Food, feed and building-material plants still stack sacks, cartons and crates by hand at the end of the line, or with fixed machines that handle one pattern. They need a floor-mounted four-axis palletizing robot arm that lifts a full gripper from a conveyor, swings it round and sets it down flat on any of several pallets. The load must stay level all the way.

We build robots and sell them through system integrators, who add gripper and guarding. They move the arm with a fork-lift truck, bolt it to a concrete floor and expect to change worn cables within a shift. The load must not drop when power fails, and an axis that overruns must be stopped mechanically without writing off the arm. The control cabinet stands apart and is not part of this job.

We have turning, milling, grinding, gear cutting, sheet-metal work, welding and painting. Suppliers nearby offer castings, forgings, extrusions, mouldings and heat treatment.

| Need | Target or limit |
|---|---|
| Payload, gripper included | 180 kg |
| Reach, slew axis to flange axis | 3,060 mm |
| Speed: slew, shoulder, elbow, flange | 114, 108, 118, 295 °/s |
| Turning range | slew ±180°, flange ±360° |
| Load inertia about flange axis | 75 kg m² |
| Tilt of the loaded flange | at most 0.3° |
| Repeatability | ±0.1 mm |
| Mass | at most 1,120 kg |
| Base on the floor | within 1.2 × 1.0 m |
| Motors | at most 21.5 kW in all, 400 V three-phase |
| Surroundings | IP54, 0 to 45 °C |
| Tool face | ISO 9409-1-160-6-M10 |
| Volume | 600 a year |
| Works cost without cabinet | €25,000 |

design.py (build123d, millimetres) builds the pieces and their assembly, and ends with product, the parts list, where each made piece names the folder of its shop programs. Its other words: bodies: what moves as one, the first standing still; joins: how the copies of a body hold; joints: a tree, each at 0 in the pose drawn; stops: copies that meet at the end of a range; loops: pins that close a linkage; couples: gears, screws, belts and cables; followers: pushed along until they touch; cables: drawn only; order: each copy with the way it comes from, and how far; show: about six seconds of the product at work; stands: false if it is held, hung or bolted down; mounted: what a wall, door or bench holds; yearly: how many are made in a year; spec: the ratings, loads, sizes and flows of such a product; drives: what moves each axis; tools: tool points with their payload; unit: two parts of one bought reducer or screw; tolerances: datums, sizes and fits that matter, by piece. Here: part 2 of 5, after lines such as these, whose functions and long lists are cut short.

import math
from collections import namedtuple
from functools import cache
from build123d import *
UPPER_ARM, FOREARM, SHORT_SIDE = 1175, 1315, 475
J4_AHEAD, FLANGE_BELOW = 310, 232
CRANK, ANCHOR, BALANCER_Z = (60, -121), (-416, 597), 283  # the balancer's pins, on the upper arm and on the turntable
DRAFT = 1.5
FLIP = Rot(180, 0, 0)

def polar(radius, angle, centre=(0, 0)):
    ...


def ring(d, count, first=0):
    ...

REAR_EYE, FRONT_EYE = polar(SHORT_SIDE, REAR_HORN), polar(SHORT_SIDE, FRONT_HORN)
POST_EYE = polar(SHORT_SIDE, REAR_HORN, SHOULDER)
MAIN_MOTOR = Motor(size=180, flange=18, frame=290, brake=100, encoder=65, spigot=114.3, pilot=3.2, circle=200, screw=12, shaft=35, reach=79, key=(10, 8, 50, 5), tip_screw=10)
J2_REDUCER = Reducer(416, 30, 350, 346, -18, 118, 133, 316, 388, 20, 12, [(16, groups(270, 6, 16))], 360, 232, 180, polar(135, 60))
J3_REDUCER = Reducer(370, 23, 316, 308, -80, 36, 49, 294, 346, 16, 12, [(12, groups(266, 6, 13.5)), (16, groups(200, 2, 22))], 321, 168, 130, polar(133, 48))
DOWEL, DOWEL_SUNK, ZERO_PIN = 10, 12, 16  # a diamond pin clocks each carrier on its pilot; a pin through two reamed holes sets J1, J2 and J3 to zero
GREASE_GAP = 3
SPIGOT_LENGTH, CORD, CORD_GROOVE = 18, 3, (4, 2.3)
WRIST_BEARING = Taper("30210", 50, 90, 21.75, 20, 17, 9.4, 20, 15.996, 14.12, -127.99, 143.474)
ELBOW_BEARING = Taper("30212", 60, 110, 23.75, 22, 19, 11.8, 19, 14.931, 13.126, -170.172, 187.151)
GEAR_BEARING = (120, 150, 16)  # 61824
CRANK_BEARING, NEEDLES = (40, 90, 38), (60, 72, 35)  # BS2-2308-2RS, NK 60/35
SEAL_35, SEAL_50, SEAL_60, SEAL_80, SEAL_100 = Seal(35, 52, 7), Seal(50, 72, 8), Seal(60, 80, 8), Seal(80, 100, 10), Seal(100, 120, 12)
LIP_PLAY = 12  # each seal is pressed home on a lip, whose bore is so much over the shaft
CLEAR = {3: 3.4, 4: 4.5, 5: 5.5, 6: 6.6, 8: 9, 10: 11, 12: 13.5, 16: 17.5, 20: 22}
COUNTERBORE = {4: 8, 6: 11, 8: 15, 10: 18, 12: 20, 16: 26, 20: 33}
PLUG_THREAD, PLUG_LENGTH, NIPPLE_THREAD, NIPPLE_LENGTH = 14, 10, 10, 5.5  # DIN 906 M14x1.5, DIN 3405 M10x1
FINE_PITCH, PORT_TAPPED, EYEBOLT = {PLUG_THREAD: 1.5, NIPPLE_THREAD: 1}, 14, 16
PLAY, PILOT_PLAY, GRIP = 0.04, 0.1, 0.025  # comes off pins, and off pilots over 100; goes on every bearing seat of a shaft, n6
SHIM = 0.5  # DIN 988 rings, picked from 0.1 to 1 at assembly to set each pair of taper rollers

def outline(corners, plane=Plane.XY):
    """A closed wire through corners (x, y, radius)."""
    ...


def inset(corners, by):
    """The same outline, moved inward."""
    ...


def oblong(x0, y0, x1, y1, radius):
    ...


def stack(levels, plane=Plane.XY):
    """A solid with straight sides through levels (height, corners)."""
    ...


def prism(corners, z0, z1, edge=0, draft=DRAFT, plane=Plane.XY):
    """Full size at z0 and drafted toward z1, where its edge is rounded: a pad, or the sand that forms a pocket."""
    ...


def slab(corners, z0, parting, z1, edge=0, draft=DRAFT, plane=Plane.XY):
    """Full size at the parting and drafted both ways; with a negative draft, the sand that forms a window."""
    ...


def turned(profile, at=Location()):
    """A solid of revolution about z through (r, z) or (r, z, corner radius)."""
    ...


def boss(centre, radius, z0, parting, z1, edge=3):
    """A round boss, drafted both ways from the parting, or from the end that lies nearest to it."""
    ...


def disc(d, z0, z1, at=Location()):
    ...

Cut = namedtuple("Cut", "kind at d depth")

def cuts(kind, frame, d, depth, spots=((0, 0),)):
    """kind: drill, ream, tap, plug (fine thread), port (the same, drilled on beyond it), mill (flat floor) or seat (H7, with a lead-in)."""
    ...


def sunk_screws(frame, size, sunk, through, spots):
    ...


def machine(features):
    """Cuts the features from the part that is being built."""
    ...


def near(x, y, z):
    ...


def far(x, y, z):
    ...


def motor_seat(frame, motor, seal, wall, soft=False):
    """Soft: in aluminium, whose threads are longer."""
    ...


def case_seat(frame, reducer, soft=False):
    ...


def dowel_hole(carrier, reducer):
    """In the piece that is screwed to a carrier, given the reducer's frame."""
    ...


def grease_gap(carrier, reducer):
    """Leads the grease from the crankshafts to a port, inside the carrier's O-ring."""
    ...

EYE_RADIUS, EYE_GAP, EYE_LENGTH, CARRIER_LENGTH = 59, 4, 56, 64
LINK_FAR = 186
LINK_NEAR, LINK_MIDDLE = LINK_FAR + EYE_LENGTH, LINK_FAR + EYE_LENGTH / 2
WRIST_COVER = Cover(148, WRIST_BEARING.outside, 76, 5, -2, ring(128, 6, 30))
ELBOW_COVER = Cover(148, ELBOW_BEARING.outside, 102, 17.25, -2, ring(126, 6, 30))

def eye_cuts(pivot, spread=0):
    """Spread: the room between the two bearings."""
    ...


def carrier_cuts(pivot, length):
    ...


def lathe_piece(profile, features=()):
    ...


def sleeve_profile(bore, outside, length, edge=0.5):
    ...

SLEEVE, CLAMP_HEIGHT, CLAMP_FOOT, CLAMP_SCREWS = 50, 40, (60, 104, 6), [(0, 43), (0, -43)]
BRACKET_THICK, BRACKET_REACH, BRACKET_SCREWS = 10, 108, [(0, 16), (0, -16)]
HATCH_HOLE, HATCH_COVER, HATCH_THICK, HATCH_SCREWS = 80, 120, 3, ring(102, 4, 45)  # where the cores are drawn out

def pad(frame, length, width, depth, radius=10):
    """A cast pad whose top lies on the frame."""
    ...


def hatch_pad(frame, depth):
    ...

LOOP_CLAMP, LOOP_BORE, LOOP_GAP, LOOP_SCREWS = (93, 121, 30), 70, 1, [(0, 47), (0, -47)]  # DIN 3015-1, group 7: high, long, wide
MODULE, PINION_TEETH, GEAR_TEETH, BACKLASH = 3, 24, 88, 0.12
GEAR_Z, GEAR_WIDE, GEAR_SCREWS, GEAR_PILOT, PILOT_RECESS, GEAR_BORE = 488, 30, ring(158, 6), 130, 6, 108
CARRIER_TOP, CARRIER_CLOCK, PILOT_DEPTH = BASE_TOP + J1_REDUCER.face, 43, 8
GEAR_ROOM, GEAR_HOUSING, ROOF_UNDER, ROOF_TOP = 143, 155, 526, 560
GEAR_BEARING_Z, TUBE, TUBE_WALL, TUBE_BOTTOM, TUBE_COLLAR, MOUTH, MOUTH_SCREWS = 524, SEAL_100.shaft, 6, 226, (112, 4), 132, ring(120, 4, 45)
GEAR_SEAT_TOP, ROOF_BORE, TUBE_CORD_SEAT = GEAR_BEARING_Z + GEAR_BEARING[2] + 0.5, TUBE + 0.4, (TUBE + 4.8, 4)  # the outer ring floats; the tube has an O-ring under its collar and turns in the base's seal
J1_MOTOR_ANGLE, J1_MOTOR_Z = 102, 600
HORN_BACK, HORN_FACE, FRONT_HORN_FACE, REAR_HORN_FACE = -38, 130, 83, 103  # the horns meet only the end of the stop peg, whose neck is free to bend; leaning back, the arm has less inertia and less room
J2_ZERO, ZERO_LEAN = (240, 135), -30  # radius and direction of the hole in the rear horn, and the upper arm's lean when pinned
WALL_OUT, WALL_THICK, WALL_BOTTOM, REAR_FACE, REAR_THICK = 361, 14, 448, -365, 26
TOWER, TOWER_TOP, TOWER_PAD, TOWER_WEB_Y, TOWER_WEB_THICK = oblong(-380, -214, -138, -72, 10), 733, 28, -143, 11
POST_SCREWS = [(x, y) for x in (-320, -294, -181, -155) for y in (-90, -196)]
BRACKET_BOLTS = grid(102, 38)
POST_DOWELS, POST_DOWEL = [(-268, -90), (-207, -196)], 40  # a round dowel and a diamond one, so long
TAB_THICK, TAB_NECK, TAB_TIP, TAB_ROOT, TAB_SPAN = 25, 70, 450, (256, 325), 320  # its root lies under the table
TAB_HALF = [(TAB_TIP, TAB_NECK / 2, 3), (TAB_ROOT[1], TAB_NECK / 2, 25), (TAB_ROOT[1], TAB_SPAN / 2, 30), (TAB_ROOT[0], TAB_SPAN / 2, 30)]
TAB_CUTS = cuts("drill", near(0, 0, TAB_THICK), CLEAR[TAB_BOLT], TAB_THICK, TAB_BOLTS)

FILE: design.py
def make_stop_tab():
    """In an overrun its neck bends at 120 to 160 kN. The 8 kJ of the loaded arm, rotor and drive at full speed and reach fold it 42 degrees; it takes 11 kJ before it leaves the dog.
    To change it, the two nuts come off beside the base's neck, the bolts are lifted, and it slides out from under the table."""
    with BuildPart() as tab:
        with BuildSketch():
            add(Face(outline(TAB_HALF + [(x, -y, r) for x, y, r in reversed(TAB_HALF)])))
        extrude(amount=TAB_THICK)
        machine(TAB_CUTS)
    return tab.part


def tooth_gaps(teeth, z0, z1):
    """The room between involute teeth, with a gap on +x."""
    pitch, base = MODULE * teeth / 2, MODULE * teeth / 2 * math.cos(math.radians(20))
    root, tip = pitch - 1.25 * MODULE, pitch + MODULE + 0.3
    involute = lambda r: math.tan(a := math.acos(min(base / r, 1))) - a
    half = lambda r: math.degrees((math.pi * MODULE + 2 * BACKLASH) / 4 / pitch + involute(r) - involute(pitch))
    start = max(base, root)
    flank = [[Vector(*polar(r, way * half(r)), z0) for r in (start, (start + tip) / 2, tip)] for way in (1, -1)]
    feet = [Vector(*polar(root, way * half(start)), z0) for way in (1, -1)]
    edges = [Edge.make_three_point_arc(*f) for f in flank] + [Edge.make_line(*feet), Edge.make_line(flank[0][2], flank[1][2])]
    edges += [Edge.make_line(foot, f[0]) for foot, f in zip(feet, flank) if start > root]
    gap = Solid.extrude(Face(Wire(edges)), (0, 0, z1 - z0))
    return [gap.moved(Rot(0, 0, 360 * k / teeth)) for k in range(teeth)]


GEAR_TIP, GEAR_HUB, GEAR_JOURNAL = MODULE * (GEAR_TEETH + 2) / 2, GEAR_BEARING_Z - GEAR_Z, GEAR_BEARING[0] + GRIP
GEAR_PROFILE = [(GEAR_BORE / 2, PILOT_RECESS), (GEAR_PILOT / 2, PILOT_RECESS), (GEAR_PILOT / 2, 1), (GEAR_PILOT / 2 + 1, 0), (GEAR_TIP, 0), (GEAR_TIP, GEAR_WIDE), (64, GEAR_WIDE), (64, GEAR_HUB), (GEAR_JOURNAL / 2, GEAR_HUB),
                (GEAR_JOURNAL / 2, GEAR_HUB + GEAR_BEARING[2] - 1), (GEAR_JOURNAL / 2 - 1, GEAR_HUB + GEAR_BEARING[2]), (GEAR_BORE / 2, GEAR_HUB + GEAR_BEARING[2])]
GEAR_CUTS = cuts("drill", near(0, 0, GEAR_WIDE), CLEAR[8], GEAR_WIDE, GEAR_SCREWS) + cuts("mill", near(0, 0, GEAR_WIDE), COUNTERBORE[8], 10, GEAR_SCREWS)


def make_centre_gear():
    with BuildPart() as gear:
        add(lathe_piece(GEAR_PROFILE, GEAR_CUTS))
        add(tooth_gaps(GEAR_TEETH, -1, GEAR_WIDE + 1), mode=Mode.SUBTRACT)
    return gear.part


# The pinion is drawn from the motor's flange face.
PINION_TIP, PINION_END, PINION_WIDE, PINION_NECK, PINION_TOP, PINION_HEAD = MODULE * (PINION_TEETH + 2) / 2, GEAR_Z - 3 - J1_MOTOR_Z, GEAR_WIDE + 6, 60, -4.5, -103
NECK_TOP, KEYWAY_END, CHIP_GROOVE = -36, -71, 43
PINION_PROFILE = [(COUNTERBORE[10] / 2, PINION_END), (PINION_TIP, PINION_END), (PINION_TIP, PINION_END + PINION_WIDE), (PINION_NECK / 2, PINION_END + PINION_WIDE), (PINION_NECK / 2, NECK_TOP), (PINION_TIP, NECK_TOP),
                  (SEAL_80.shaft / 2, NECK_TOP + 3), (SEAL_80.shaft / 2, PINION_TOP), (MAIN_MOTOR.shaft / 2 + 1, PINION_TOP), (MAIN_MOTOR.shaft / 2, PINION_TOP - 1), (MAIN_MOTOR.shaft / 2, KEYWAY_END), (CHIP_GROOVE / 2, KEYWAY_END),
                  (CHIP_GROOVE / 2, KEYWAY_END - 5), (MAIN_MOTOR.shaft / 2, KEYWAY_END - 5), (MAIN_MOTOR.shaft / 2, -MAIN_MOTOR.reach), (CLEAR[10] / 2, -MAIN_MOTOR.reach), (CLEAR[10] / 2, PINION_HEAD), (COUNTERBORE[10] / 2, PINION_HEAD)]


def keyway_reach(motor):
    _, high, _, sunk = motor.key
    return motor.shaft / 2 + high - sunk + 0.3


def hub_keyway(motor, z0):
    return prism(oblong(0, -motor.key[0] / 2, keyway_reach(motor), motor.key[0] / 2, 0), z0, 0, draft=0)


def make_pinion():
    with BuildPart() as pinion:
        add(lathe_piece(PINION_PROFILE))
        add(tooth_gaps(PINION_TEETH, PINION_END - 1, PINION_END + PINION_WIDE + 1), mode=Mode.SUBTRACT)
        add(hub_keyway(MAIN_MOTOR, KEYWAY_END - 1), mode=Mode.SUBTRACT)
    return pinion.part


TUBE_WAYS = {0: 8, 38: 14, 87: 14, 126: 8, 157: 10, 189: 8, 217: 8, 250: 11, 283: 8, 322: 14}  # where each cable comes up the tube, and its diameter
WAY_RADIUS, LOOP_WAY_RADIUS, MIDDLE_WAY, GRIP_BORE, GRIP_LENGTH = 30, 24, 6, 93, 24
TUBE_TOP, TUBE_BORE = ROOF_TOP + TUBE_COLLAR[1], TUBE - 2 * TUBE_WALL
TUBE_NECK, NECK_BOTTOM = ROOF_BORE + 0.07, ROOF_TOP - 16  # 0.025 to 0.08 tight in the roof's H7 bore, which centres it for the seal; its collar squares it on the faced roof
GRIP_SEAT = TUBE_TOP - 1 - GRIP_LENGTH
TUBE_PROFILE = [(TUBE_BORE / 2 + 3, TUBE_BOTTOM), (TUBE / 2 - 1.5, TUBE_BOTTOM), (TUBE / 2, TUBE_BOTTOM + 4), (TUBE / 2, NECK_BOTTOM - 1), (TUBE_NECK / 2, NECK_BOTTOM), (TUBE_NECK / 2, ROOF_TOP), (TUBE_COLLAR[0] / 2, ROOF_TOP),
                (TUBE_COLLAR[0] / 2, TUBE_TOP), (GRIP_BORE / 2 + 1, TUBE_TOP), (GRIP_BORE / 2, TUBE_TOP - 2), (GRIP_BORE / 2, GRIP_SEAT), (TUBE_BORE / 2, GRIP_SEAT), (TUBE_BORE / 2, TUBE_BOTTOM + 6), (TUBE_BORE / 2 + 1, TUBE_BOTTOM + 2)]
MOUTH_HIGH = 12
MOUTH_PROFILE = [(TUBE_BORE / 2, TUBE_COLLAR[1]), (TUBE_COLLAR[0] / 2 + 0.2, TUBE_COLLAR[1]), (TUBE_COLLAR[0] / 2 + 0.2, 0), (MOUTH / 2, 0), (MOUTH / 2, MOUTH_HIGH - 1), (MOUTH / 2 - 1, MOUTH_HIGH), (TUBE_BORE / 2 + 6, MOUTH_HIGH),
                 (TUBE_BORE / 2 + 1.5, MOUTH_HIGH - 2), (TUBE_BORE / 2, MOUTH_HIGH - 6)]
MOUTH_CUTS = cuts("drill", near(0, 0, MOUTH_HIGH), CLEAR[5], MOUTH_HIGH, MOUTH_SCREWS)


def make_cable_tube():
    return lathe_piece(TUBE_PROFILE)


def cable_ways(radius):
    with BuildSketch() as ways:
        Circle(MIDDLE_WAY / 2)
        for angle, d in TUBE_WAYS.items():
            with Locations(polar(radius, angle)):
                Circle(d / 2)
    return ways.sketch


def make_cable_grip():
    with BuildPart() as grip:
        with BuildSketch():
            Circle(GRIP_BORE / 2 + 0.5)
            add(cable_ways(WAY_RADIUS), mode=Mode.SUBTRACT)
        extrude(amount=GRIP_LENGTH)
    return grip.part


def make_loop_grip():  # the clamp squeezes it 1 on its diameter, and so onto every cable
    r, half = LOOP_BORE / 2 + 0.5, LOOP_CLAMP[2] / 2
    with BuildPart() as grip:
        add(turned([(0, 0), (r, 0), (r, half), (r + 3, half), (r + 3, half + 3), (0, half + 3)]))
        with BuildSketch():
            add(cable_ways(LOOP_WAY_RADIUS))
        extrude(amount=half + 3, mode=Mode.SUBTRACT)
        mirror(about=Plane.XY)
    return grip.part


def make_tube_mouth():  # holds the grommet in and spares the cables
    return lathe_piece(MOUTH_PROFILE, MOUTH_CUTS)


# ---------------------------------------------------------------- link post, drawn flat where it stands
POST_FACE, POST_FOOT = LINK_FAR - EYE_GAP, 24
POST_PARTING, POST_SIDES = 143, (122, 164)
POST_OUTLINE = [(-330, TOWER_TOP + 12, 2), (-138, TOWER_TOP + 12, 2), (-112, 870, 500), (-84, 972, 10), (-176, 1004, 10), (-290, 896, 300)]
POST_WINDOW = [(-266, 774, 5), (-211, 774, 5), (-198, 908, 5)]
POST_RECESS = [(-187, 768, 5), (-110, 768, 5), (-70, 912, 5), (-160, 912, 5)]
POST_BASE = oblong(-346, 74, -136, 212, 8)
POST_PIVOT = near(*POST_EYE, POST_FACE)
POST_BOLTS = Pos(0, TOWER_TOP + POST_FOOT, 0) * Rot(-90, 0, 0)
POST_CUTS = [*carrier_cuts(POST_PIVOT, CARRIER_LENGTH), *cuts("mill", POST_BOLTS, 22, 2, POST_SCREWS), *cuts("drill", POST_BOLTS * Pos(0, 0, -2), CLEAR[12], POST_FOOT - 2, POST_SCREWS),
             *cuts("ream", POST_BOLTS, DOWEL, POST_FOOT + 1, POST_DOWELS)]


@cache
def post_casting():
    with BuildPart() as post:
        add(slab(POST_OUTLINE, POST_SIDES[0], POST_PARTING, POST_SIDES[1]))
        add([prism(POST_RECESS, side + way, side - 11 * way, 3, 4) for side, way in zip(POST_SIDES, (-1, 1))], mode=Mode.SUBTRACT)
        add(slab(POST_WINDOW, POST_SIDES[0] - 1, POST_PARTING, POST_SIDES[1] + 1, draft=-3), mode=Mode.SUBTRACT)
        add(boss(POST_EYE, EYE_RADIUS + 2, POST_FACE - CARRIER_LENGTH, POST_PARTING, POST_FACE))
        add(slab(oblong(POST_BASE[0][0], TOWER_TOP - 10, POST_BASE[1][0], TOWER_TOP + POST_FOOT, 4), POST_BASE[0][1], POST_PARTING, POST_BASE[2][1], 2, 1))
        split(bisect_by=Plane.XZ.offset(-TOWER_TOP), keep=Keep.BOTTOM)
    return post.part


def make_link_post():
    with BuildPart() as post:
        add(post_casting())
        machine(POST_CUTS)
    return post.part


# ---------------------------------------------------------------- J3 stops
# Folded and stretched, the forearm meets a steel tube that stands on the upper arm. The tube bears the drive's peak torque; in an overrun it folds up at about 45 kN
# (85 at first) over 66 of stroke, 3 kJ against the 2.3 kJ that load, rotor and weight bring at full speed, and is then changed
FOLDED, STRETCHED = 34.5, 166  # between the arms
CRUSH_TUBE, CRUSH_WALL, CRUSH_LONG, CAP, CAP_THICK, CAP_SPIGOT = 40, 2, 100, 44, 5, 4
CAP_PILOT, CRUSH_OVERALL = CRUSH_TUBE - 2 * CRUSH_WALL - 0.2, CRUSH_LONG + 2 * CAP_THICK
CAP_PROFILE = sleeve_profile(CLEAR[8], CAP, CAP_THICK)[:-1] + [(CAP_PILOT / 2, CAP_THICK)] + sleeve_profile(CLEAR[8], CAP_PILOT, CAP_THICK + CAP_SPIGOT)[3:]
LUG_FACE, LUG_ROOT, LUG_TOP, STRIKE_Z, HEEL_TURN = 34, 70, 128, 106, Rot(0, 0, 161)
STOP_PAD, STOP_PAD_AT = (92, 40, 12), Pos(290, LUG_FACE, LUG_ROOT) * Rot(90 - DRAFT, 0, 0) * Pos(0, STRIKE_Z - LUG_ROOT, 0)
HEEL_FACE = HEEL_TURN * Pos(218, 0) * Rot(0, 0, 180) * Rot(90 - DRAFT, 0, 0) * Pos(0, STRIKE_Z, 0)
CRUSH_SEATS = [Pos(UPPER_ARM, 0) * Rot(0, 0, between - 180) * face * far(0, 0, CRUSH_OVERALL) for between, face in ((FOLDED, STOP_PAD_AT * Pos(0, 0, STOP_PAD[2])), (STRETCHED, HEEL_FACE))]
ABUTMENT = [(-22, oblong(-23, -26, 23, 0, 3)), (34, oblong(-25, -56, 25, 0, 3))]  # from its top to the arm's wall
ABUTMENT_RIB, ABUTMENT_BACKING = (oblong(-7, -300, 7, 300, 0), 20, 92), (oblong(-38, -70, 38, 30, 16), 20, 46)  # inside the beam, from wall to wall


def make_crush_tube():
    with BuildPart() as tube:
        with BuildSketch():
            Circle(CRUSH_TUBE / 2)
            Circle(CRUSH_TUBE / 2 - CRUSH_WALL, mode=Mode.SUBTRACT)
        extrude(amount=CRUSH_LONG)
    return tube.part


def make_crush_cap():  # a key reaches the inner cap's screw through the outer one
    return lathe_piece(CAP_PROFILE)


# ---------------------------------------------------------------- upper arm
ARM_WALL, ARM_PARTING = 10, 186
# along the arm, front and rear edge, far and near face, front and rear edge of the near face
ARM_ROWS = [(-70, -226, 104, 164, 358, -180, 60), (20, -236, 116, 164, 362, -184, 66), (110, -242, 130, 164, 363, -190, 72), (200, -216, 124, 164, 363, -166, 72), (290, -192, 99, 163, 360, -140, 68),
            (380, -192, 93, 160, 355, -134, 62), (470, -194, 91, 156, 348, -133, 58), (560, -196, 90, 152, 339, -134, 57), (650, -197, 90, 148, 328, -136, 58), (740, -200, 89, 143, 316, -137, 60),
            (830, -203, 90, 139, 302, -140, 63), (920, -206, 96, 135, 286, -144, 67), (1010, -207, 102, 131, 268, -150, 70), (1100, -207, 106, 129, 248, -158, 72)]
HUB_RADIUS, HUB_BACK, HUB_FACE, FORK_INSIDE, CRANK_FACE, CRANK_SEAT = 217, 160, 210, 333, 367, 264
FOOT_TRIM = [(-300, -300, 0), (-12, -300, 0), (-50, -195, 50), (-42, -110, 120), (2, -26, 150), (89, 34, 200), (180, 56, 20), (232, 160, 0), (232, 300, 0), (-300, 300, 0)]
FORK = [(-200, -188, 0), (118, -188, 55), (168, -55, 0), (236, 65, 30), (244, 300, 0), (-200, 300, 0)]
FORK_HAUNCH = (-182, 314)  # its front wall leans in to this y, from this height
BULKHEAD = [(-200, -300, 0), (104, -300, 0), (190, -58, 40), (262, 40, 60), (330, 92, 0), (330, 300, 0), (-200, 300, 0)]  # closes the beam behind the fork and ties its near wall to the hub
GREASE_GUN, GREASE_GUN_AT = 32, Pos(70, FORK[0][1] + 4, BALANCER_Z) * Rot(90, 0, 0)  # reaches the crank bearing's nipple with the arm 10 degrees back
FUNNEL, FUNNEL_AT = (70, 34), (165, -28)
HEAD_RADIUS, HEAD_BACK, HEAD_FACE, HEAD_FLOOR, HEAD_RECESS = 184, 126, 200, 168, 167
HEAD_WEB = [(850, -150, 5), (1130, -203, 20), (1200, -100, 5), (1180, 181, 5), (1018, 174, 30), (935, 100, 110), (850, 84, 5)]
HEAD_TRIM = [(1000, -187, 40), (1400, -187, 0), (1400, 300, 0), (880, 300, 0), (895, 85, 30), (1003, -52, 30)]
HEAD_WALL = [(978, -260, 0), (1400, -260, 0), (1400, 300, 0), (850, 300, 0), (868, 84, 40), (984, -60, 40), (984, -188, 20), (978, -200, 0)]  # where the beam's hollow ends
STUB_FLANGE, STUB_SEAT, STUB_SCREWS = 150, HEAD_FLOOR - 4, ring(120, 8, 22.5)
J3_SCREW_SEAT = {12: HEAD_FLOOR - 12, 16: HEAD_FLOOR - 12}
PEG_RADIUS, PEG_ANGLE, PEG, PEG_NECK, PEG_SUNK, PEG_BOSS = 265, -15.4, 75, 64, 115, 130
PEG_AT = Rot(0, 0, PEG_ANGLE) * far(PEG_RADIUS, 0, HUB_BACK)
KEEPER_AT, KEEPER_BOSS = PEG_AT * Pos(60, 0), 54  # a washer laps over the peg's shoulder
ARM_CLAMPS = [near(313, -41, 364), near(811, -41, 316)]
ARM_HATCHES = [far(480, -50, 152), far(770, -50, 138)]
CRANK_BORE, CRANK_CAP, CRANK_SCREWS = 60, 104, ring(82, 4, 20)
J2_CASE_AT, J2_PLUGS = far(0, 0, HUB_BACK), [near(-129, 5, HUB_FACE), near(*FUNNEL_AT, HUB_FACE + 0.5)]  # to fill, and to vent through the funnel
J3_CARRIER_AT = near(UPPER_ARM, 0, HEAD_BACK + PILOT_DEPTH - J3_REDUCER.face)
HEAD_RIM = [Pos(UPPER_ARM, 0, 150) * Rot(0, 0, a) * Pos(HEAD_RADIUS - 0.9, 0) * Rot(0, 90, 0) for a in (0, 62)]  # for an eyebolt, and for the J3 drain
J3_DRAIN_RADIUS, J3_ZERO = 75, 210  # the forearm is pinned square to the upper arm
ARM_ZEROS = [far(*polar(J2_ZERO[0], J2_ZERO[1] - 90 + ZERO_LEAN), 148), far(UPPER_ARM - J3_ZERO, 0, 120)]
ARM_HOLDS = [Cut("drill", at, 9, 40) for x, y, z in ((620, -41, 340), (895, 35, 300)) for at in (near(x, y, z), far(x, y, 130))]
ARM_CUTS = [*case_seat(J2_CASE_AT, J2_REDUCER), *(Cut("port", at, PLUG_THREAD, at.position.Z - HUB_BACK - SPIGOT_LENGTH - 4) for at in J2_PLUGS),
            *cuts("seat", near(*CRANK, CRANK_FACE), CRANK_BORE, CRANK_FACE - 316), Cut("mill", near(*CRANK, CRANK_SEAT + 2), CRANK_BORE - 2, 2), *cuts("ream", near(*CRANK, CRANK_SEAT), CRANK_BEARING[0], 42), *cuts("tap", near(*CRANK, CRANK_FACE), 8, 18, CRANK_SCREWS),
            *cuts("seat", far(UPPER_ARM, 0, HEAD_BACK), J3_REDUCER.carrier, PILOT_DEPTH), *cuts("seat", near(UPPER_ARM, 0, HEAD_FLOOR), STUB_FLANGE, HEAD_FLOOR - STUB_SEAT), *cuts("tap", near(UPPER_ARM, 0, STUB_SEAT), 10, 18, STUB_SCREWS),
            *(cut for size, spots in J3_REDUCER.taps for cut in sunk_screws(near(UPPER_ARM, 0, HEAD_FLOOR), size, HEAD_FLOOR - J3_SCREW_SEAT[size], HEAD_FLOOR - HEAD_BACK - PILOT_DEPTH, spots)),
            *cuts("seat", PEG_AT, PEG, PEG_SUNK), Cut("tap", KEEPER_AT, 10, 20), *(Cut("tap", seat, 8, 18) for seat in CRUSH_SEATS),
            *(Cut("ream", at, ZERO_PIN, 14) for at in ARM_ZEROS), dowel_hole(J3_CARRIER_AT, J3_REDUCER), grease_gap(J3_CARRIER_AT, J3_REDUCER),
            Cut("tap", HEAD_RIM[0], EYEBOLT, 28), Cut("port", HEAD_RIM[1], PLUG_THREAD, HEAD_RADIUS - J3_DRAIN_RADIUS + 4), Cut("drill", far(*polar(J3_DRAIN_RADIUS, 62, (UPPER_ARM, 0)), HEAD_BACK + PILOT_DEPTH + GREASE_GAP), 10, 12),
            *(cut for at in ARM_CLAMPS for cut in cuts("tap", at, 8, 28, CLAMP_SCREWS)), *(cut for at in ARM_HATCHES for cut in cuts("tap", at, 6, 24, HATCH_SCREWS)), *ARM_HOLDS]


def arm_section(x, front, rear, back, face, face_front, face_rear, wall):
    shoulder = ARM_PARTING + 0.4 * (face - ARM_PARTING)
    corners = [(front + 3, back, 13), (rear - 3, back, 13), (rear, ARM_PARTING, 0), (rear - 3, shoulder, 40), (face_rear, face, 14), (face_front, face, 14), (front + 3, shoulder, 40), (front, ARM_PARTING, 0)]
    return outline(inset(corners, wall), Plane.YZ.offset(x))


def arm_tube(wall=0, rows=ARM_ROWS):
    return Solid.make_loft([arm_section(*row, wall) for row in rows])

@cache
def arm_outside():
    with BuildPart() as arm:
        add(arm_tube())
        add(slab(oblong(-52, -400, 1096, 400, 0), 100, ARM_PARTING, 400, draft=2), mode=Mode.INTERSECT)
        add(boss((0, 0), HUB_RADIUS, HUB_BACK, ARM_PARTING, HUB_FACE + 4))
        add([boss((UPPER_ARM, 0), HEAD_RADIUS, HEAD_BACK, ARM_PARTING, HEAD_FACE + 4), slab(HEAD_WEB, ARM_PARTING - 8, ARM_PARTING, HEAD_FACE + 3)])
        add([prism(FOOT_TRIM, HUB_FACE, 400, draft=-2), prism(HEAD_TRIM, HEAD_FACE, 400, draft=-4)], mode=Mode.SUBTRACT)
        add(turned([(0, HEAD_FLOOR), (HEAD_RECESS - 2, HEAD_FLOOR, 6), (HEAD_RECESS + 1, HEAD_FACE + 20), (0, HEAD_FACE + 20)], Pos(UPPER_ARM, 0)), mode=Mode.SUBTRACT)
        add([prism(oblong(88, -20, HEAD_RECESS + 6, 20, 8), HEAD_FLOOR - 2, HEAD_FLOOR + 14, 3, 4).moved(Pos(UPPER_ARM, 0) * Rot(0, 0, a)) for a in (60, 180, 300)])
        add(boss(CRANK, CRANK_CAP / 2 + 6, 316, 316, CRANK_FACE, 2))
        add([pad(at, CLAMP_FOOT[0] + 6, CLAMP_FOOT[1] + 6, 22) for at in ARM_CLAMPS] + [hatch_pad(at, 16) for at in ARM_HATCHES])
        add([boss((0, 0), d / 2, -10, -10, 0, 2).moved(at) for at, d in ((PEG_AT, PEG_BOSS), (KEEPER_AT, KEEPER_BOSS))] + [boss((0, 0), ZERO_PIN + 4, -20, -20, 0).moved(at) for at in ARM_ZEROS])
        add([stack(ABUTMENT, Plane.XZ).moved(seat) for seat in CRUSH_SEATS])
    return arm.part


@cache
def beam_room():
    with BuildPart() as room:
        add(arm_tube(ARM_WALL, ARM_ROWS[1:-1]))
        add(prism(HEAD_WALL, HEAD_FACE - 14, 400, draft=-4), mode=Mode.SUBTRACT)
        add([disc(2 * HUB_RADIUS - 6, 100, HUB_FACE + 1), disc(2 * HEAD_RADIUS + 6, 100, 300, Pos(UPPER_ARM, 0)), prism(BULKHEAD, 100, 400, draft=0)], mode=Mode.SUBTRACT)
        add(turned([(0, FORK_INSIDE + 3), (FUNNEL[1] + 8, FORK_INSIDE + 3), (FUNNEL[0] + 14, 365), (0, 365)], Pos(*FUNNEL_AT)), mode=Mode.SUBTRACT)
        add([turned([(0, 0), (PEG_BOSS / 2 + 18, 0), (PEG / 2 + 20, -PEG_SUNK - ARM_WALL, 10), (0, -PEG_SUNK - ARM_WALL)], PEG_AT), boss((0, 0), KEEPER_BOSS / 2 - 6, -34, 0, 0, 6).moved(KEEPER_AT)], mode=Mode.SUBTRACT)
        add(prism(oblong(-7, -200, 7, 220, 0), 0, -70, 3).moved(PEG_AT), mode=Mode.SUBTRACT)  # ties the peg's socket to both walls
        add([prism(*shape, 3, plane=Plane.XZ).moved(seat) for seat in CRUSH_SEATS for shape in (ABUTMENT_RIB, ABUTMENT_BACKING)], mode=Mode.SUBTRACT)
        add([disc(HATCH_HOLE, -30, 30, at) for at in ARM_HATCHES])
    return room.part


@cache
def fork_room():
    with BuildPart() as room:
        add(stack([(HUB_FACE + 0.5, FORK), (FORK_HAUNCH[1], FORK), (FORK_INSIDE, [(x, max(y, FORK_HAUNCH[0]), r) for x, y, r in FORK])]))
        add([turned([(0, HUB_FACE - 5), (46, HUB_FACE - 5), (25, CRANK_SEAT + 2), (0, CRANK_SEAT + 2)], Pos(*CRANK)), turned([(0, 316), (48, 316), (62, 345), (62, 380), (0, 380)], Pos(*CRANK))], mode=Mode.SUBTRACT)
        add(turned([(0, FORK_INSIDE - 5), (FUNNEL[1], FORK_INSIDE - 5), (FUNNEL[1], 343, 8), (FUNNEL[0], 364), (FUNNEL[0], 390), (0, 390)], Pos(*FUNNEL_AT)))
        add(disc(GREASE_GUN, 0, 70, GREASE_GUN_AT))
    return room.part


@cache
def arm_casting():
    with BuildPart() as arm:
        add(arm_outside())
        add([beam_room(), fork_room()], mode=Mode.SUBTRACT)
    return arm.part


def make_upper_arm():
    with BuildPart() as arm:
        add(arm_casting())
        machine(ARM_CUTS)
    return arm.part


BUFFER = (PEG_NECK - 1, 76, 60)  # bore, outside, long
PEG_LENGTH, PEG_SHANK = HUB_BACK - REAR_HORN_FACE + BUFFER[2], PEG - PILOT_PLAY
PEG_PROFILE = [(0, -PEG_SUNK), (PEG_SHANK / 2 - 2, -PEG_SUNK), (PEG_SHANK / 2, 2 - PEG_SUNK), (PEG_SHANK / 2, 0), (PEG_NECK / 2 + 1.6, 0), (PEG_NECK / 2 + 0.6, 2), (PEG_NECK / 2, 6), (PEG_NECK / 2, PEG_LENGTH - 2),
               (PEG_NECK / 2 - 2, PEG_LENGTH), (0, PEG_LENGTH)]
PEG_PULLER = Cut("tap", near(0, 0, PEG_LENGTH), 12, 20)


def make_stop_buffer():
    return lathe_piece(sleeve_profile(*BUFFER, 2))


def make_stop_peg():  # carries the J2 buffer between the two horns of the cheek
    """In a forward overrun its neck bends at 200 to 260 kN and takes the 5 kJ of arm, load, rotor and weight within 6 degrees, short of the balancer's stroke;
    backward, at 280 to 330 kN, 2.1 kJ within 2 degrees, short of the link post. It is then pulled and changed, with the arm upright."""
    return lathe_piece(PEG_PROFILE, [PEG_PULLER])


STUB_LAND, STUB_SHOULDER, STUB_THICK, ELBOW_SPACER = 218, 238, 20, 40
STUB_END, STUB_JOURNAL = STUB_SHOULDER + 2 * ELBOW_BEARING.total + ELBOW_SPACER, ELBOW_BEARING.bore + GRIP
STUB_PROFILE = [(0, STUB_SEAT), ((STUB_FLANGE - PILOT_PLAY) / 2 - 1, STUB_SEAT), ((STUB_FLANGE - PILOT_PLAY) / 2, STUB_SEAT + 1), ((STUB_FLANGE - PILOT_PLAY) / 2, STUB_SEAT + STUB_THICK), (49, STUB_SEAT + STUB_THICK), (46, STUB_SEAT + STUB_THICK + 3),
                (46, STUB_LAND - 6), (SEAL_80.shaft / 2, STUB_LAND), (SEAL_80.shaft / 2, STUB_SHOULDER - 3), (SEAL_80.shaft / 2 - 1.5, STUB_SHOULDER), (STUB_JOURNAL / 2, STUB_SHOULDER),
                (STUB_JOURNAL / 2, STUB_END - 1.5), (STUB_JOURNAL / 2 - 1, STUB_END - SHIM), (0, STUB_END - SHIM)]
STUB_RELIEF = (ELBOW_BEARING.bore - 0.6, STUB_SHOULDER + ELBOW_BEARING.total, STUB_END - ELBOW_BEARING.total)  # the inner cone slides freely from one seat to the other
STUB_CUTS = cuts("drill", near(0, 0, STUB_SEAT + STUB_THICK), CLEAR[10], STUB_THICK, STUB_SCREWS) + cuts("tap", near(0, 0, STUB_END - SHIM), 10, 20)
ELBOW_SPACER_PROFILE = sleeve_profile(95, ELBOW_BEARING.outside - 0.1, ELBOW_SPACER - SHIM)


def make_elbow_stub():
    relief, low, high = STUB_RELIEF
    with BuildPart() as stub:
        add(lathe_piece(STUB_PROFILE, STUB_CUTS))
        with BuildSketch(Plane.XY.offset(low)):
            Circle(STUB_JOURNAL)
            Circle(relief / 2, mode=Mode.SUBTRACT)
        extrude(amount=high - low, mode=Mode.SUBTRACT)
    return stub.part


def make_elbow_spacer():
    return lathe_piece(ELBOW_SPACER_PROFILE)


# ---------------------------------------------------------------- balancer
# Its frame: origin on the crank pin, +x toward the anchor.
EYE_OUTSIDE, EYE_FACES, BARREL_START, BARREL_FLANGE, BARREL, BARREL_LENGTH, ROD, ROD_EYE, ANCHOR_PIN = 114, (-18, 23), 233, 136, 104, 298, 45, (90, 50), NEEDLES[0]
BARREL_SCREWS = ring(119, 6, 30)
BARREL_SEAT = Pos(BARREL_START, 0, 0) * Rot(0, 90, 0)
YOKE_BAR, YOKE_THICK = [(0, -36, 4), (200, -40, 4), (200, 40, 4), (0, 36, 4)], 28
CRANK_NIPPLE = Pos(-EYE_OUTSIDE / 2, 0, 0) * Rot(0, -90, 0)
YOKE_CONE = [(0, 120), (11, 120), (40, BARREL_START - 28, 20), (BARREL_FLANGE / 2, BARREL_START - 22, 4), (BARREL_FLANGE / 2, BARREL_START), (0, BARREL_START)]
YOKE_CUTS = [Cut("seat", far(0, 0, EYE_FACES[0]), CRANK_BEARING[1] - PLAY, CRANK_BEARING[2] / 2 - EYE_FACES[0]), Cut("mill", far(0, 0, CRANK_BEARING[2] / 2), CRANK_BEARING[1] - 9, EYE_FACES[1] - CRANK_BEARING[2] / 2),
             *cuts("seat", BARREL_SEAT, 60, 6), *cuts("tap", BARREL_SEAT, 8, 16, BARREL_SCREWS), Cut("plug", CRANK_NIPPLE, NIPPLE_THREAD, (EYE_OUTSIDE - CRANK_BEARING[1]) / 2 + 1)]
CRANK_SHIM, CRANK_SHOULDER = (40, 50), BALANCER_Z + CRANK_BEARING[2] / 2 + SHIM  # the shim is picked so that the pin clamps the inner ring
CRANK_PROFILE = [(0, CRANK_SEAT - 38), ((CRANK_BEARING[0] - PLAY) / 2 - 1, CRANK_SEAT - 38), ((CRANK_BEARING[0] - PLAY) / 2, CRANK_SEAT - 36), ((CRANK_BEARING[0] - PLAY) / 2, CRANK_SHOULDER), (CRANK_SHIM[1] / 2, CRANK_SHOULDER),
                 ((CRANK_BORE - PLAY) / 2, CRANK_SHOULDER + 10), ((CRANK_BORE - PLAY) / 2, CRANK_FACE), (CRANK_CAP / 2, CRANK_FACE), (CRANK_CAP / 2, CRANK_FACE + 11), (CRANK_CAP / 2 - 1, CRANK_FACE + 12), (0, CRANK_FACE + 12)]
CRANK_CUTS = sunk_screws(near(0, 0, CRANK_FACE + 12), 8, 8, 12, CRANK_SCREWS)


@cache
def yoke_casting():
    with BuildPart() as yoke:
        add(boss((0, 0), EYE_OUTSIDE / 2, EYE_FACES[0], 0, EYE_FACES[1], 2))
        add(slab(YOKE_BAR, -YOKE_THICK / 2, 0, YOKE_THICK / 2, 3))
        add(turned(YOKE_CONE, Rot(0, 90, 0)))
    return yoke.part


def make_balancer_yoke():
    with BuildPart() as yoke:
        add(yoke_casting())
        machine(YOKE_CUTS)
    return yoke.part


def make_crank_pin():
    return lathe_piece(CRANK_PROFILE, CRANK_CUTS)


# The anchor bracket is drawn flat about its pin.
HOOD_SEAT, HOOD_HALF, HOOD_INSIDE, HOOD_FLANGE, HOOD_BLIND = REAR_FACE - ANCHOR[0], 60, 28, 41, 46
HOOD = [(HOOD_SEAT + 10, -122, 3), (HOOD_SEAT + 10, 122, 3), (HOOD_SEAT - HOOD_FLANGE, 122, 6), (HOOD_SEAT - HOOD_FLANGE, 84, 6), (-72, 10, 16), (-72, -10, 16), (HOOD_SEAT - HOOD_FLANGE, -84, 6), (HOOD_SEAT - HOOD_FLANGE, -122, 6)]
HOOD_ROOM = [(HOOD_SEAT + 40, -70, 4), (HOOD_SEAT + 40, 70, 4), (14, 70, 20), (-80, 0, 49), (14, -70, 20)]
HOOD_BOLTS = Pos(HOOD_SEAT - HOOD_FLANGE, 0, 0) * Rot(0, -90, 0) * Rot(0, 0, 90)
ANCHOR_SCREWS = [(0, 21), (0, -21)]
HOOD_CUTS = [*cuts("seat", far(0, 0, -HOOD_HALF), ANCHOR_PIN, HOOD_HALF + HOOD_BLIND), *sunk_screws(near(0, 0, HOOD_HALF), 8, 9, HOOD_HALF - HOOD_BLIND, ANCHOR_SCREWS), *sunk_screws(HOOD_BOLTS, 16, 18, HOOD_FLANGE, BRACKET_BOLTS)]
ANCHOR_PROFILE = sleeve_profile(0, ANCHOR_PIN - PLAY, HOOD_HALF + HOOD_BLIND, 1)
ANCHOR_CUTS = [*cuts("tap", near(0, 0, HOOD_HALF + HOOD_BLIND), 8, 18, ANCHOR_SCREWS), Cut("port", far(0, 0, 0), NIPPLE_THREAD, HOOD_HALF + 4),  # the nipple's thread also takes a puller
               Cut("drill", Pos(0, 0, HOOD_HALF) * Rot(0, -90, 0) * Pos(0, 0, (ANCHOR_PIN - PLAY) / 2), 4, ANCHOR_PIN / 2 - 2)]  # the grease comes out on the side that bears no load


def hood_outside():
    with BuildPart() as hood:
        add(slab(HOOD, -HOOD_HALF, 0, HOOD_HALF, draft=1))
        split(bisect_by=Plane.YZ.offset(HOOD_SEAT), keep=Keep.BOTTOM)
    return hood.part


def hood_room():
    return slab(HOOD_ROOM, -HOOD_INSIDE, 0, HOOD_INSIDE, 2, 1)


def make_anchor_bracket():
    with BuildPart() as hood:
        add(hood_outside())
        add(hood_room(), mode=Mode.SUBTRACT)
        machine(HOOD_CUTS)
    return hood.part


def make_anchor_pin():
    return lathe_piece(ANCHOR_PROFILE, ANCHOR_CUTS)


# ---------------------------------------------------------------- forearm
FOREARM_WALL = 12
FOREARM_ROWS = [(0, -165, 186, 79), (109, -146, 200, 79), (218, -114, 207, 79), (327, -80, 203, 78), (436, -55, 193, 77), (545, -37, 181, 76), (654, -26, 168, 75),  # along, bottom, top, half width
                (763, -22, 154, 74), (872, -24, 138, 73), (981, -29, 121, 72), (1090, -38, 104, 72), (1199, -52, 88, 72), (1308, -68, 72, 72)]
ELBOW_RADIUS, ELBOW_FACE, ELBOW_WALL, ELBOW_LIP, ELBOW_BOSS = 191, 85, 16, 38, 38
NOSE_RADIUS, NOSE_HALF, NOSE_SLEEVE, NOSE_FACE, NOSE_BORES, NOSE_LAND = 76, 75, 44, 122, (56, 55), 62  # the near land is the larger, so that the shaft's far seat passes it
SHAFT_COLLAR = (60, 4)
NOSES = [near(FOREARM, 0, NOSE_FACE), far(FOREARM, 0, -NOSE_FACE)]
NOSE_RELIEF = [(0, -68), (24, -68), (30, -56), (30, 56), (24, 68), (0, 68)]  # cored out between the two lands
FOREARM_WINDOW = [(-78, -35, 30), (80, -21, 20), (80, 21, 20), (-78, 35, 30)]
WINDOW_AT = Pos(814, 63) * Rot(0, 0, -7)
SCOOP, SCOOP_FLOOR = [(820, 160, 0), (1046, 80, 700), (1300, -44, 0), (1300, 200, 0), (820, 200, 0)], 60
LUG, LUG_POCKET = [(238, LUG_FACE, 5), (354, LUG_FACE, 5), (258, 116, 14), (254, 56, 8), (238, 52, 5)], [(274, 47, 4), (312, 47, 4), (274, 84, 4)]
LUG_BACKING, HEEL = oblong(222, 0, 366, 130, 30), [(170, 0, 6), (246, 0, 6), (240, -44, 30), (120, -128, 6)]
TOOL_PAD_AT, TOOL_PAD_TAPS = near(1101, 13, 75) * Rot(0, 0, -23), [(-20, 0), (20, 0)]
FOREARM_BRACKET_AT = far(232, 152, -83) * Rot(0, 0, -90)
FOREARM_CLAMP_AT, FOREARM_HATCH = far(590, 88, -80) * Rot(0, 0, 4), far(400, 52, -82)
J3_CASE_AT, J3_MOTOR_AT = near(0, 0, ELBOW_FACE), far(0, 0, -ELBOW_FACE)
J3_PLUGS = [far(0, y, -ELBOW_FACE) for y in (140, -140)]  # to fill and to vent; the upper arm has the drain
ZERO_EAR, LIFTING_AT = [(-30, -180, 0), (-17, -J3_ZERO - 18, 14), (17, -J3_ZERO - 18, 14), (30, -180, 0)], Pos(300, 206, 0) * Rot(-90, 0, 0)
FOREARM_HOLDS = cuts("drill", near(1190, -20, ELBOW_FACE), 6.6, ELBOW_FACE) + cuts("drill", far(1190, -20, -ELBOW_FACE), 6.6, ELBOW_FACE)
FOREARM_CUTS = [*cuts("seat", J3_CASE_AT, J3_REDUCER.spigot, ELBOW_LIP), *cuts("tap", J3_CASE_AT, 12, 30, ring(J3_REDUCER.circle, J3_REDUCER.count)), *motor_seat(J3_MOTOR_AT, MAIN_MOTOR, SEAL_60, ELBOW_BOSS, True),
                Cut("ream", near(0, -J3_ZERO, ELBOW_FACE - 4), ZERO_PIN, ELBOW_FACE + 8), Cut("tap", LIFTING_AT, EYEBOLT, 34),
                *(Cut("plug", at, PLUG_THREAD, ELBOW_WALL + 2) for at in J3_PLUGS), Cut("mill", NOSES[0], SHAFT_COLLAR[0] + 1, SHAFT_COLLAR[1]),
                Cut("seat", NOSES[0] * Pos(0, 0, -SHAFT_COLLAR[1]), NOSE_BORES[0], NOSE_LAND - SHAFT_COLLAR[1] + 1), Cut("seat", NOSES[1], NOSE_BORES[1], NOSE_LAND),
                *cuts("tap", TOOL_PAD_AT, 12, 20, TOOL_PAD_TAPS), *cuts("tap", FOREARM_BRACKET_AT, 8, 20, BRACKET_SCREWS), *cuts("tap", FOREARM_CLAMP_AT, 8, 20, CLAMP_SCREWS), *cuts("tap", FOREARM_HATCH, 6, 20, HATCH_SCREWS), *FOREARM_HOLDS]


def forearm_tube(wall=0):
    sections = [[(low + 3, -half, 20), (high - 3, -half, 20), (high, 0, 0), (high - 3, half, 20), (low + 3, half, 20), (low, 0, 0)] for _, low, high, half in FOREARM_ROWS]
    return Solid.make_loft([outline(inset(corners, wall), Plane.YZ.offset(row[0] - 2 * wall * (row is FOREARM_ROWS[-1]))) for row, corners in zip(FOREARM_ROWS, sections)])


def heel():
    """Stands on the elbow's rim, beside the reducer, and meets the upper arm's second stop."""
    with BuildPart() as horn:
        add(slab(HEEL, -10, 0, HEAD_BACK - 2, 2).moved(HEEL_TURN))
        add(turned([(0, ELBOW_FACE - 4), (ELBOW_RADIUS + 2, ELBOW_FACE - 4, 2), (ELBOW_RADIUS + 4, HEAD_BACK), (0, HEAD_BACK)]), mode=Mode.SUBTRACT)
    return horn.part


@cache
def forearm_outside():
    with BuildPart() as arm:
        add(forearm_tube())
        add(prism(SCOOP, SCOOP_FLOOR, 100, draft=-12), mode=Mode.SUBTRACT)
        add([boss((0, 0), ELBOW_RADIUS, -ELBOW_FACE, 0, ELBOW_FACE), boss((FOREARM, 0), NOSE_RADIUS + 1, -NOSE_HALF, 0, NOSE_HALF, 6)])
        add(boss((FOREARM, 0), NOSE_SLEEVE + 6, -NOSE_FACE, 0, NOSE_FACE, 2))
        add([prism(LUG, LUG_ROOT, LUG_TOP, 2), slab(ZERO_EAR, -10, 0, ELBOW_FACE - 4, 2), heel()])
        add(prism(LUG_POCKET, LUG_TOP + 1, 86, draft=2), mode=Mode.SUBTRACT)
        add([pad(TOOL_PAD_AT, 78, 38, 7, 18), pad(FOREARM_BRACKET_AT, 44, 64, 9), pad(FOREARM_CLAMP_AT, CLAMP_FOOT[0] + 6, CLAMP_FOOT[1] + 6, 9), hatch_pad(FOREARM_HATCH, 9)])
    return arm.part


@cache
def forearm_room():
    with BuildPart() as room:
        add(forearm_tube(FOREARM_WALL))
        add(prism(inset(SCOOP, -FOREARM_WALL), SCOOP_FLOOR - FOREARM_WALL, 100, draft=-12), mode=Mode.SUBTRACT)
        add([disc(2 * ELBOW_RADIUS - 2, -100, 100), disc(2 * NOSE_SLEEVE, -100, 100, Pos(FOREARM, 0)), turned([(0, -46), (18, -46, 4), (30, -6), (0, -6)], LIFTING_AT)], mode=Mode.SUBTRACT)
        add(prism(LUG_BACKING, ELBOW_FACE, LUG_ROOT - 12, 6, 10), mode=Mode.SUBTRACT)
        add([prism(FOREARM_WINDOW, -110, 110, draft=0).moved(WINDOW_AT), disc(HATCH_HOLE, -30, 30, FOREARM_HATCH)])
    return room.part


def elbow_room():
    inside, floor, lip = ELBOW_RADIUS - ELBOW_WALL - 1, ELBOW_WALL + 2 - ELBOW_FACE, ELBOW_FACE - ELBOW_LIP
    return turned([(0, ELBOW_BOSS - ELBOW_FACE), (114, ELBOW_BOSS - ELBOW_FACE, 5), (124, floor, 5), (inside, floor, 10), (inside, lip, 8), (J3_REDUCER.spigot / 2 - 3, lip), (J3_REDUCER.spigot / 2 - 3, lip + 5), (0, lip + 5)])


@cache
def forearm_casting():
    with BuildPart() as arm:
        add(forearm_outside())
        add([forearm_room(), elbow_room(), turned(NOSE_RELIEF, Pos(FOREARM, 0))], mode=Mode.SUBTRACT)
    return arm.part


def make_forearm():
    with BuildPart() as arm:
        add(forearm_casting())
        machine(FOREARM_CUTS)
    return arm.part


def make_stop_pad():
    with BuildPart() as buffer:
        with BuildSketch():
            RectangleRounded(*STOP_PAD[:2], STOP_PAD[2] / 4)
        extrude(amount=STOP_PAD[2])
    return buffer.part


# ---------------------------------------------------------------- elbow plate and levelling links
PLATE_BACK, PLATE_PARTING, PLATE_FLOOR, PLATE_FACE, PLATE_EYE = 254, 296, 302, 320, 325  # its back is full and lies close to the links, which would twist an open section
PLATE_HUB, HUB_ENDS = 88, (222, STUB_END + 12.5)
PLATE_OUTLINE = [(-405, 282, 6), (-215, 190, 700), (115, 186, 640), (362, 324, 6), (404, 238, 6), (250, 163, 450), (62, -4, 6), (-62, -4, 6), (-200, 112, 450), (-425, 185, 6)]
PLATE_POCKET = [(-330, 232, 8), (-212, 178, 500), (118, 174, 500), (286, 269, 8), (312, 207, 8), (243, 174, 300), (58, 10, 6), (-58, 10, 6), (-194, 123, 400), (-346, 172, 8)]
SLOT_RADIUS, SLOT_WIDE, SLOT_FROM, SLOT_SWEEP, SLOT_DRAFT = 138, 42, 56, 62, 4
PLATE_PIVOTS = [far(*eye, LINK_NEAR + EYE_GAP) for eye in (REAR_EYE, FRONT_EYE)]
# The plate takes no blow. At 18.5 degrees above level the forearm's lug trips a safety switch on it, and the brakes hold the forearm by 30; the wrist links' dead point is at 36
SWITCH_AT, SWITCH_BODY, SWITCH_HIGH, SWITCH_GLAND, SWITCH_SUNK = far(211, 206, 172) * Rot(0, 0, -30), oblong(-14, -16, 78, 16, 3), 33, 92, 10
SWITCH_FOOT, SWITCH_POST, SWITCH_SCREWS = Pos(45, 0), (36, 38), [(0, 10), (0, -10)]
LEVER, LEVER_REST, ROLLER = 65, 74, (20, 48, 62)
PLATE_BRACKET_AT = near(294, 226, PLATE_FACE + 3) * Rot(0, 0, 108)
PLATE_HOLDS = [(-280, 180), (190, 174)]
ELBOW_SHOULDER, ELBOW_LIP_Z = STUB_SHOULDER + ELBOW_BEARING.total - ELBOW_BEARING.outer, HUB_ENDS[0] + 3
PLATE_CUTS = [*cuts("seat", near(0, 0, HUB_ENDS[1]), ELBOW_BEARING.outside, HUB_ENDS[1] - ELBOW_SHOULDER), *cuts("seat", near(0, 0, ELBOW_SHOULDER), SEAL_80.outside, ELBOW_SHOULDER - ELBOW_LIP_Z),
              Cut("mill", near(0, 0, ELBOW_LIP_Z), SEAL_80.shaft + LIP_PLAY, ELBOW_LIP_Z - HUB_ENDS[0]),
              *cuts("tap", near(0, 0, HUB_ENDS[1]), 6, 14, ELBOW_COVER.screws), *(cut for pivot in PLATE_PIVOTS for cut in carrier_cuts(pivot, PLATE_EYE - LINK_NEAR - EYE_GAP)),
              *cuts("tap", PLATE_BRACKET_AT, 8, 20, BRACKET_SCREWS), *cuts("tap", SWITCH_AT * SWITCH_FOOT, 4, 10, SWITCH_SCREWS), *cuts("drill", near(0, 0, PLATE_FACE), 6.6, PLATE_FACE - PLATE_BACK, PLATE_HOLDS)]


def curved_slot(centre, radius, first, sweep_angle, wide, z0, z1, floor=0):
    """The sand that forms a slot along an arc: full width at z0, drafted toward z1."""
    taper = abs(z1 - z0) * math.tan(math.radians(SLOT_DRAFT))
    half = [(0, z0), (wide / 2, z0), (wide / 2 - taper, z1, floor), (0, z1)]
    across = [(radius + wide / 2, z0, 0), (radius + wide / 2 - taper, z1, floor), (radius - wide / 2 + taper, z1, floor), (radius - wide / 2, z0, 0)]
    run = Solid.revolve(Face(outline(across, Plane.XZ)), sweep_angle, Axis.Z).moved(Pos(*centre) * Rot(0, 0, first))
    cap = Solid.revolve(Face(outline([(*p, 0)[:3] for p in half], Plane.XZ)), 180, Axis.Z)
    return [run, cap.moved(Pos(*polar(radius, first, centre)) * Rot(0, 0, first + 180)), cap.moved(Pos(*polar(radius, first + sweep_angle, centre)) * Rot(0, 0, first + sweep_angle))]


@cache
def plate_casting():
    with BuildPart() as plate:
        add(slab(PLATE_OUTLINE, PLATE_BACK, PLATE_PARTING, PLATE_FACE, 3))
        add(prism(PLATE_POCKET, PLATE_FACE + 1, PLATE_FLOOR, 4, 4), mode=Mode.SUBTRACT)
        for face in (PLATE_FACE - 5, PLATE_BACK - 1):
            mouth = SLOT_WIDE + 2 * abs(face - PLATE_PARTING) * math.tan(math.radians(SLOT_DRAFT))
            add(curved_slot((0, 0), SLOT_RADIUS, SLOT_FROM, SLOT_SWEEP, mouth, face, PLATE_PARTING), mode=Mode.SUBTRACT)
        add(boss((0, 0), PLATE_HUB, HUB_ENDS[0], PLATE_PARTING, HUB_ENDS[1], 6))
        add([boss(eye, EYE_RADIUS - 2, LINK_NEAR + EYE_GAP, PLATE_PARTING, PLATE_EYE) for eye in (REAR_EYE, FRONT_EYE)])
        add(pad(PLATE_BRACKET_AT, 36, 58, 24))
        add(pad(SWITCH_AT * SWITCH_FOOT, *SWITCH_POST, PLATE_BACK + 6 - SWITCH_AT.position.Z, 6))
    return plate.part


def make_elbow_plate():
    with BuildPart() as plate:
        add(plate_casting())
        machine(PLATE_CUTS)
    return plate.part


LINK_HALF, LINK_WEB = 21, 10
TOP_WIDE, TOP_POCKET, TOP_PITCH = 72, (312, 46), 372
TOP_HOLES = [(FOREARM / 2 + k * TOP_PITCH, 0) for k in (-1.5, -0.5, 0.5, 1.5)]
TOP_PIVOTS = [far(0, 0, LINK_NEAR + EYE_GAP), far(FOREARM, 0, LINK_FAR)]
TOP_CUTS = eye_cuts(TOP_PIVOTS[0]) + carrier_cuts(TOP_PIVOTS[1], CARRIER_LENGTH) + cuts("drill", near(0, 0, LINK_NEAR), 9, EYE_LENGTH, TOP_HOLES)


@cache
def top_link_casting():
    with BuildPart() as link:
        add(slab(oblong(0, -TOP_WIDE / 2, FOREARM, TOP_WIDE / 2, 6), LINK_MIDDLE - LINK_HALF, LINK_MIDDLE, LINK_MIDDLE + LINK_HALF, 4))
        for x in (FOREARM / 2 + k * TOP_PITCH for k in (-1, 0, 1)):
            pocket = oblong(x - TOP_POCKET[0] / 2, -TOP_POCKET[1] / 2, x + TOP_POCKET[0] / 2, TOP_POCKET[1] / 2, 20)
            add([prism(pocket, LINK_MIDDLE + way * (LINK_HALF + 1), LINK_MIDDLE + way * LINK_WEB / 2, 5, 5) for way in (1, -1)], mode=Mode.SUBTRACT)
        add([boss(spot, 24, LINK_MIDDLE - LINK_HALF - 2, LINK_MIDDLE, LINK_MIDDLE + LINK_HALF + 2, 1.5) for spot in TOP_HOLES])
        for x, way in ((0, 1), (FOREARM, -1)):  # the bar flares into each eye
            add(slab([(x, -54, 5), (x + way * 62, -36, 60), (x + way * 76, -34, 5), (x + way * 76, 34, 5), (x + way * 62, 36, 60), (x, 54, 5)], LINK_FAR + 3, LINK_MIDDLE, LINK_NEAR - 3, 3))
        add([boss((0, 0), EYE_RADIUS, LINK_FAR, LINK_MIDDLE, LINK_NEAR), boss((FOREARM, 0), EYE_RADIUS, LINK_FAR, LINK_MIDDLE, LINK_FAR + CARRIER_LENGTH)])
    return link.part


def make_top_link():
    with BuildPart() as link:
        add(top_link_casting())
        machine(TOP_CUTS)
    return link.part


BOW, REAR_WIDE, REAR_POCKET, REAR_POCKET_SPAN = 104, 112, 66, (2.9, 15.2)  # the span in degrees from the link's middle
BOW_RADIUS = (UPPER_ARM ** 2 / 4 + BOW ** 2) / (2 * BOW)
BOW_CENTRE, BOW_ANGLE = (UPPER_ARM / 2, BOW - BOW_RADIUS), math.degrees(math.asin(UPPER_ARM / 2 / BOW_RADIUS))
REAR_PIVOTS = [near(0, 0, POST_FACE), far(UPPER_ARM, 0, LINK_NEAR + EYE_GAP)]
REAR_HOLDS = [polar(BOW_RADIUS, 90 + a, BOW_CENTRE) for a in (-13, 13)]
REAR_CUTS = eye_cuts(REAR_PIVOTS[0]) + eye_cuts(REAR_PIVOTS[1]) + cuts("drill", near(0, 0, LINK_NEAR), 6.6, EYE_LENGTH, REAR_HOLDS)


@cache
def rear_link_casting():
    inner, outer = BOW_RADIUS - REAR_WIDE / 2, BOW_RADIUS + REAR_WIDE / 2
    low, high = LINK_MIDDLE - LINK_HALF, LINK_MIDDLE + LINK_HALF
    section = [(inner + 0.8, low, 5), (outer - 0.8, low, 5), (outer, LINK_MIDDLE, 0), (outer - 0.8, high, 5), (inner + 0.8, high, 5), (inner, LINK_MIDDLE, 0)]
    with BuildPart() as link:
        add(Solid.revolve(Face(outline(section, Plane.XZ)), 2 * BOW_ANGLE, Axis.Z).moved(Pos(*BOW_CENTRE) * Rot(0, 0, 90 - BOW_ANGLE)))
        for first in (90 + REAR_POCKET_SPAN[0], 90 - REAR_POCKET_SPAN[1]):
            for way in (1, -1):
                add(curved_slot(BOW_CENTRE, BOW_RADIUS, first, REAR_POCKET_SPAN[1] - REAR_POCKET_SPAN[0], REAR_POCKET, LINK_MIDDLE + way * (LINK_HALF + 1), LINK_MIDDLE + way * LINK_WEB / 2, 5), mode=Mode.SUBTRACT)
        add(boss((UPPER_ARM / 2, BOW), 27, low - 3, LINK_MIDDLE, high + 3, 2))
        add([pad(Pos(*polar(BOW_RADIUS, 90 + a, BOW_CENTRE), high + 3) * Rot(0, 0, a), 32, 66, 6, 12) for a in (-17.2, 17.2)])
        add([boss((x, 0), EYE_RADIUS, LINK_FAR, LINK_MIDDLE, LINK_NEAR) for x in (0, UPPER_ARM)])
    return link.part


def make_rear_link():
    with BuildPart() as link:
        add(rear_link_casting())
        machine(REAR_CUTS)
    return link.part


# ---------------------------------------------------------------- wrist, drawn flat about its pivot
WRIST_WALL, WRIST_BOTTOM, WRIST_FLOOR, WRIST_MOTOR_Y, WRIST_CASE_Y = 19, -73, -57, -40, -128
WRIST_HALF = ((-90, 149), (360, 175))  # half width, low and high
EAR_RADIUS, EAR_INSIDE, EAR_FACE = 78, NOSE_FACE + 4, 168
NEAR_WALL = [(-10, WRIST_BOTTOM, 5), (520, WRIST_BOTTOM, 0), (520, 110, 0), (420, 212, 20), (408, 288, 5), (338, 314, 5), (-22, 70, 5)]
FAR_WALL = [(-10, WRIST_BOTTOM, 5), (520, WRIST_BOTTOM, 0), (520, 110, 0), (470, 166, 5), (300, 62, 200), (150, 46, 200), (-10, 66, 5)]
# A haunch stands behind each ear, round the forearm's sleeve, and a cross wall joins the two
EAR_HAUNCH, HAUNCH_INSIDE = [(-20, -80, 0), (112, -80, 0), (112, -12, 0), (88, -4, 20), (84, 62, 10), (40, 62, 6), (60, 20, 40), (60, -28, 40), (30, -59, 40), (-20, -59, 0)], 88
CROSS_WALL = oblong(86, -80, 108, -16, 6)
WRIST_WINDOW = [(92, -4, 24), (248, -4, 16), (248, 146, 34), (92, 42, 24)]
UPRIGHT = Rot(-90, 0, 0)
J4_MOTOR_AT = Pos(J4_AHEAD, WRIST_MOTOR_Y, 0) * UPRIGHT * Rot(0, 0, 135)
J4_CASE_AT = Pos(J4_AHEAD, WRIST_CASE_Y, 0) * UPRIGHT * FLIP
WRIST_PIVOT = far(*FRONT_EYE, LINK_FAR)
EARS = [near(0, 0, EAR_FACE), far(0, 0, -EAR_FACE)]
WRIST_SUNK = WRIST_COVER.spigot + SHIM
EAR_SHOULDER, EAR_LIP = WRIST_SUNK + WRIST_BEARING.total + 2, 4
WRIST_PADS, WRIST_PAD_TAPS = [near(x, -37, 158) for x in (132, 238)], [(0, 12), (0, -12)]
WRIST_CLAMP_AT = far(176, -12, -160)
TOOL_SOCKET_AT, TOOL_SOCKET, TOOL_SOCKET_SCREWS = Pos(J4_AHEAD + 131, -103, 0) * Rot(0, 90, 0), (64, 52, 20), [(22, 0), (-22, 0)]
J4_PLUG = J4_MOTOR_AT * Pos(0, 79, 0)  # to fill; the tool flange has the drain
J4_ZERO = Pos(J4_AHEAD, -94, -127) * FLIP  # a gauge bridges from this hole to the one in the flange
WRIST_DRAINS = cuts("drill", Pos(0, WRIST_FLOOR, 0) * UPRIGHT, 9, WRIST_FLOOR - WRIST_BOTTOM + 1, [(150, 100), (150, -100)])
WRIST_HOLDS = [*(cut for at in WRIST_PADS for frame in (at * Pos(*WRIST_PAD_TAPS[0]), at * far(*WRIST_PAD_TAPS[0], -318)) for cut in cuts("drill", frame, 6.8, 30)),
               *cuts("drill", near(286, 200, 174), 6.8, 30)]
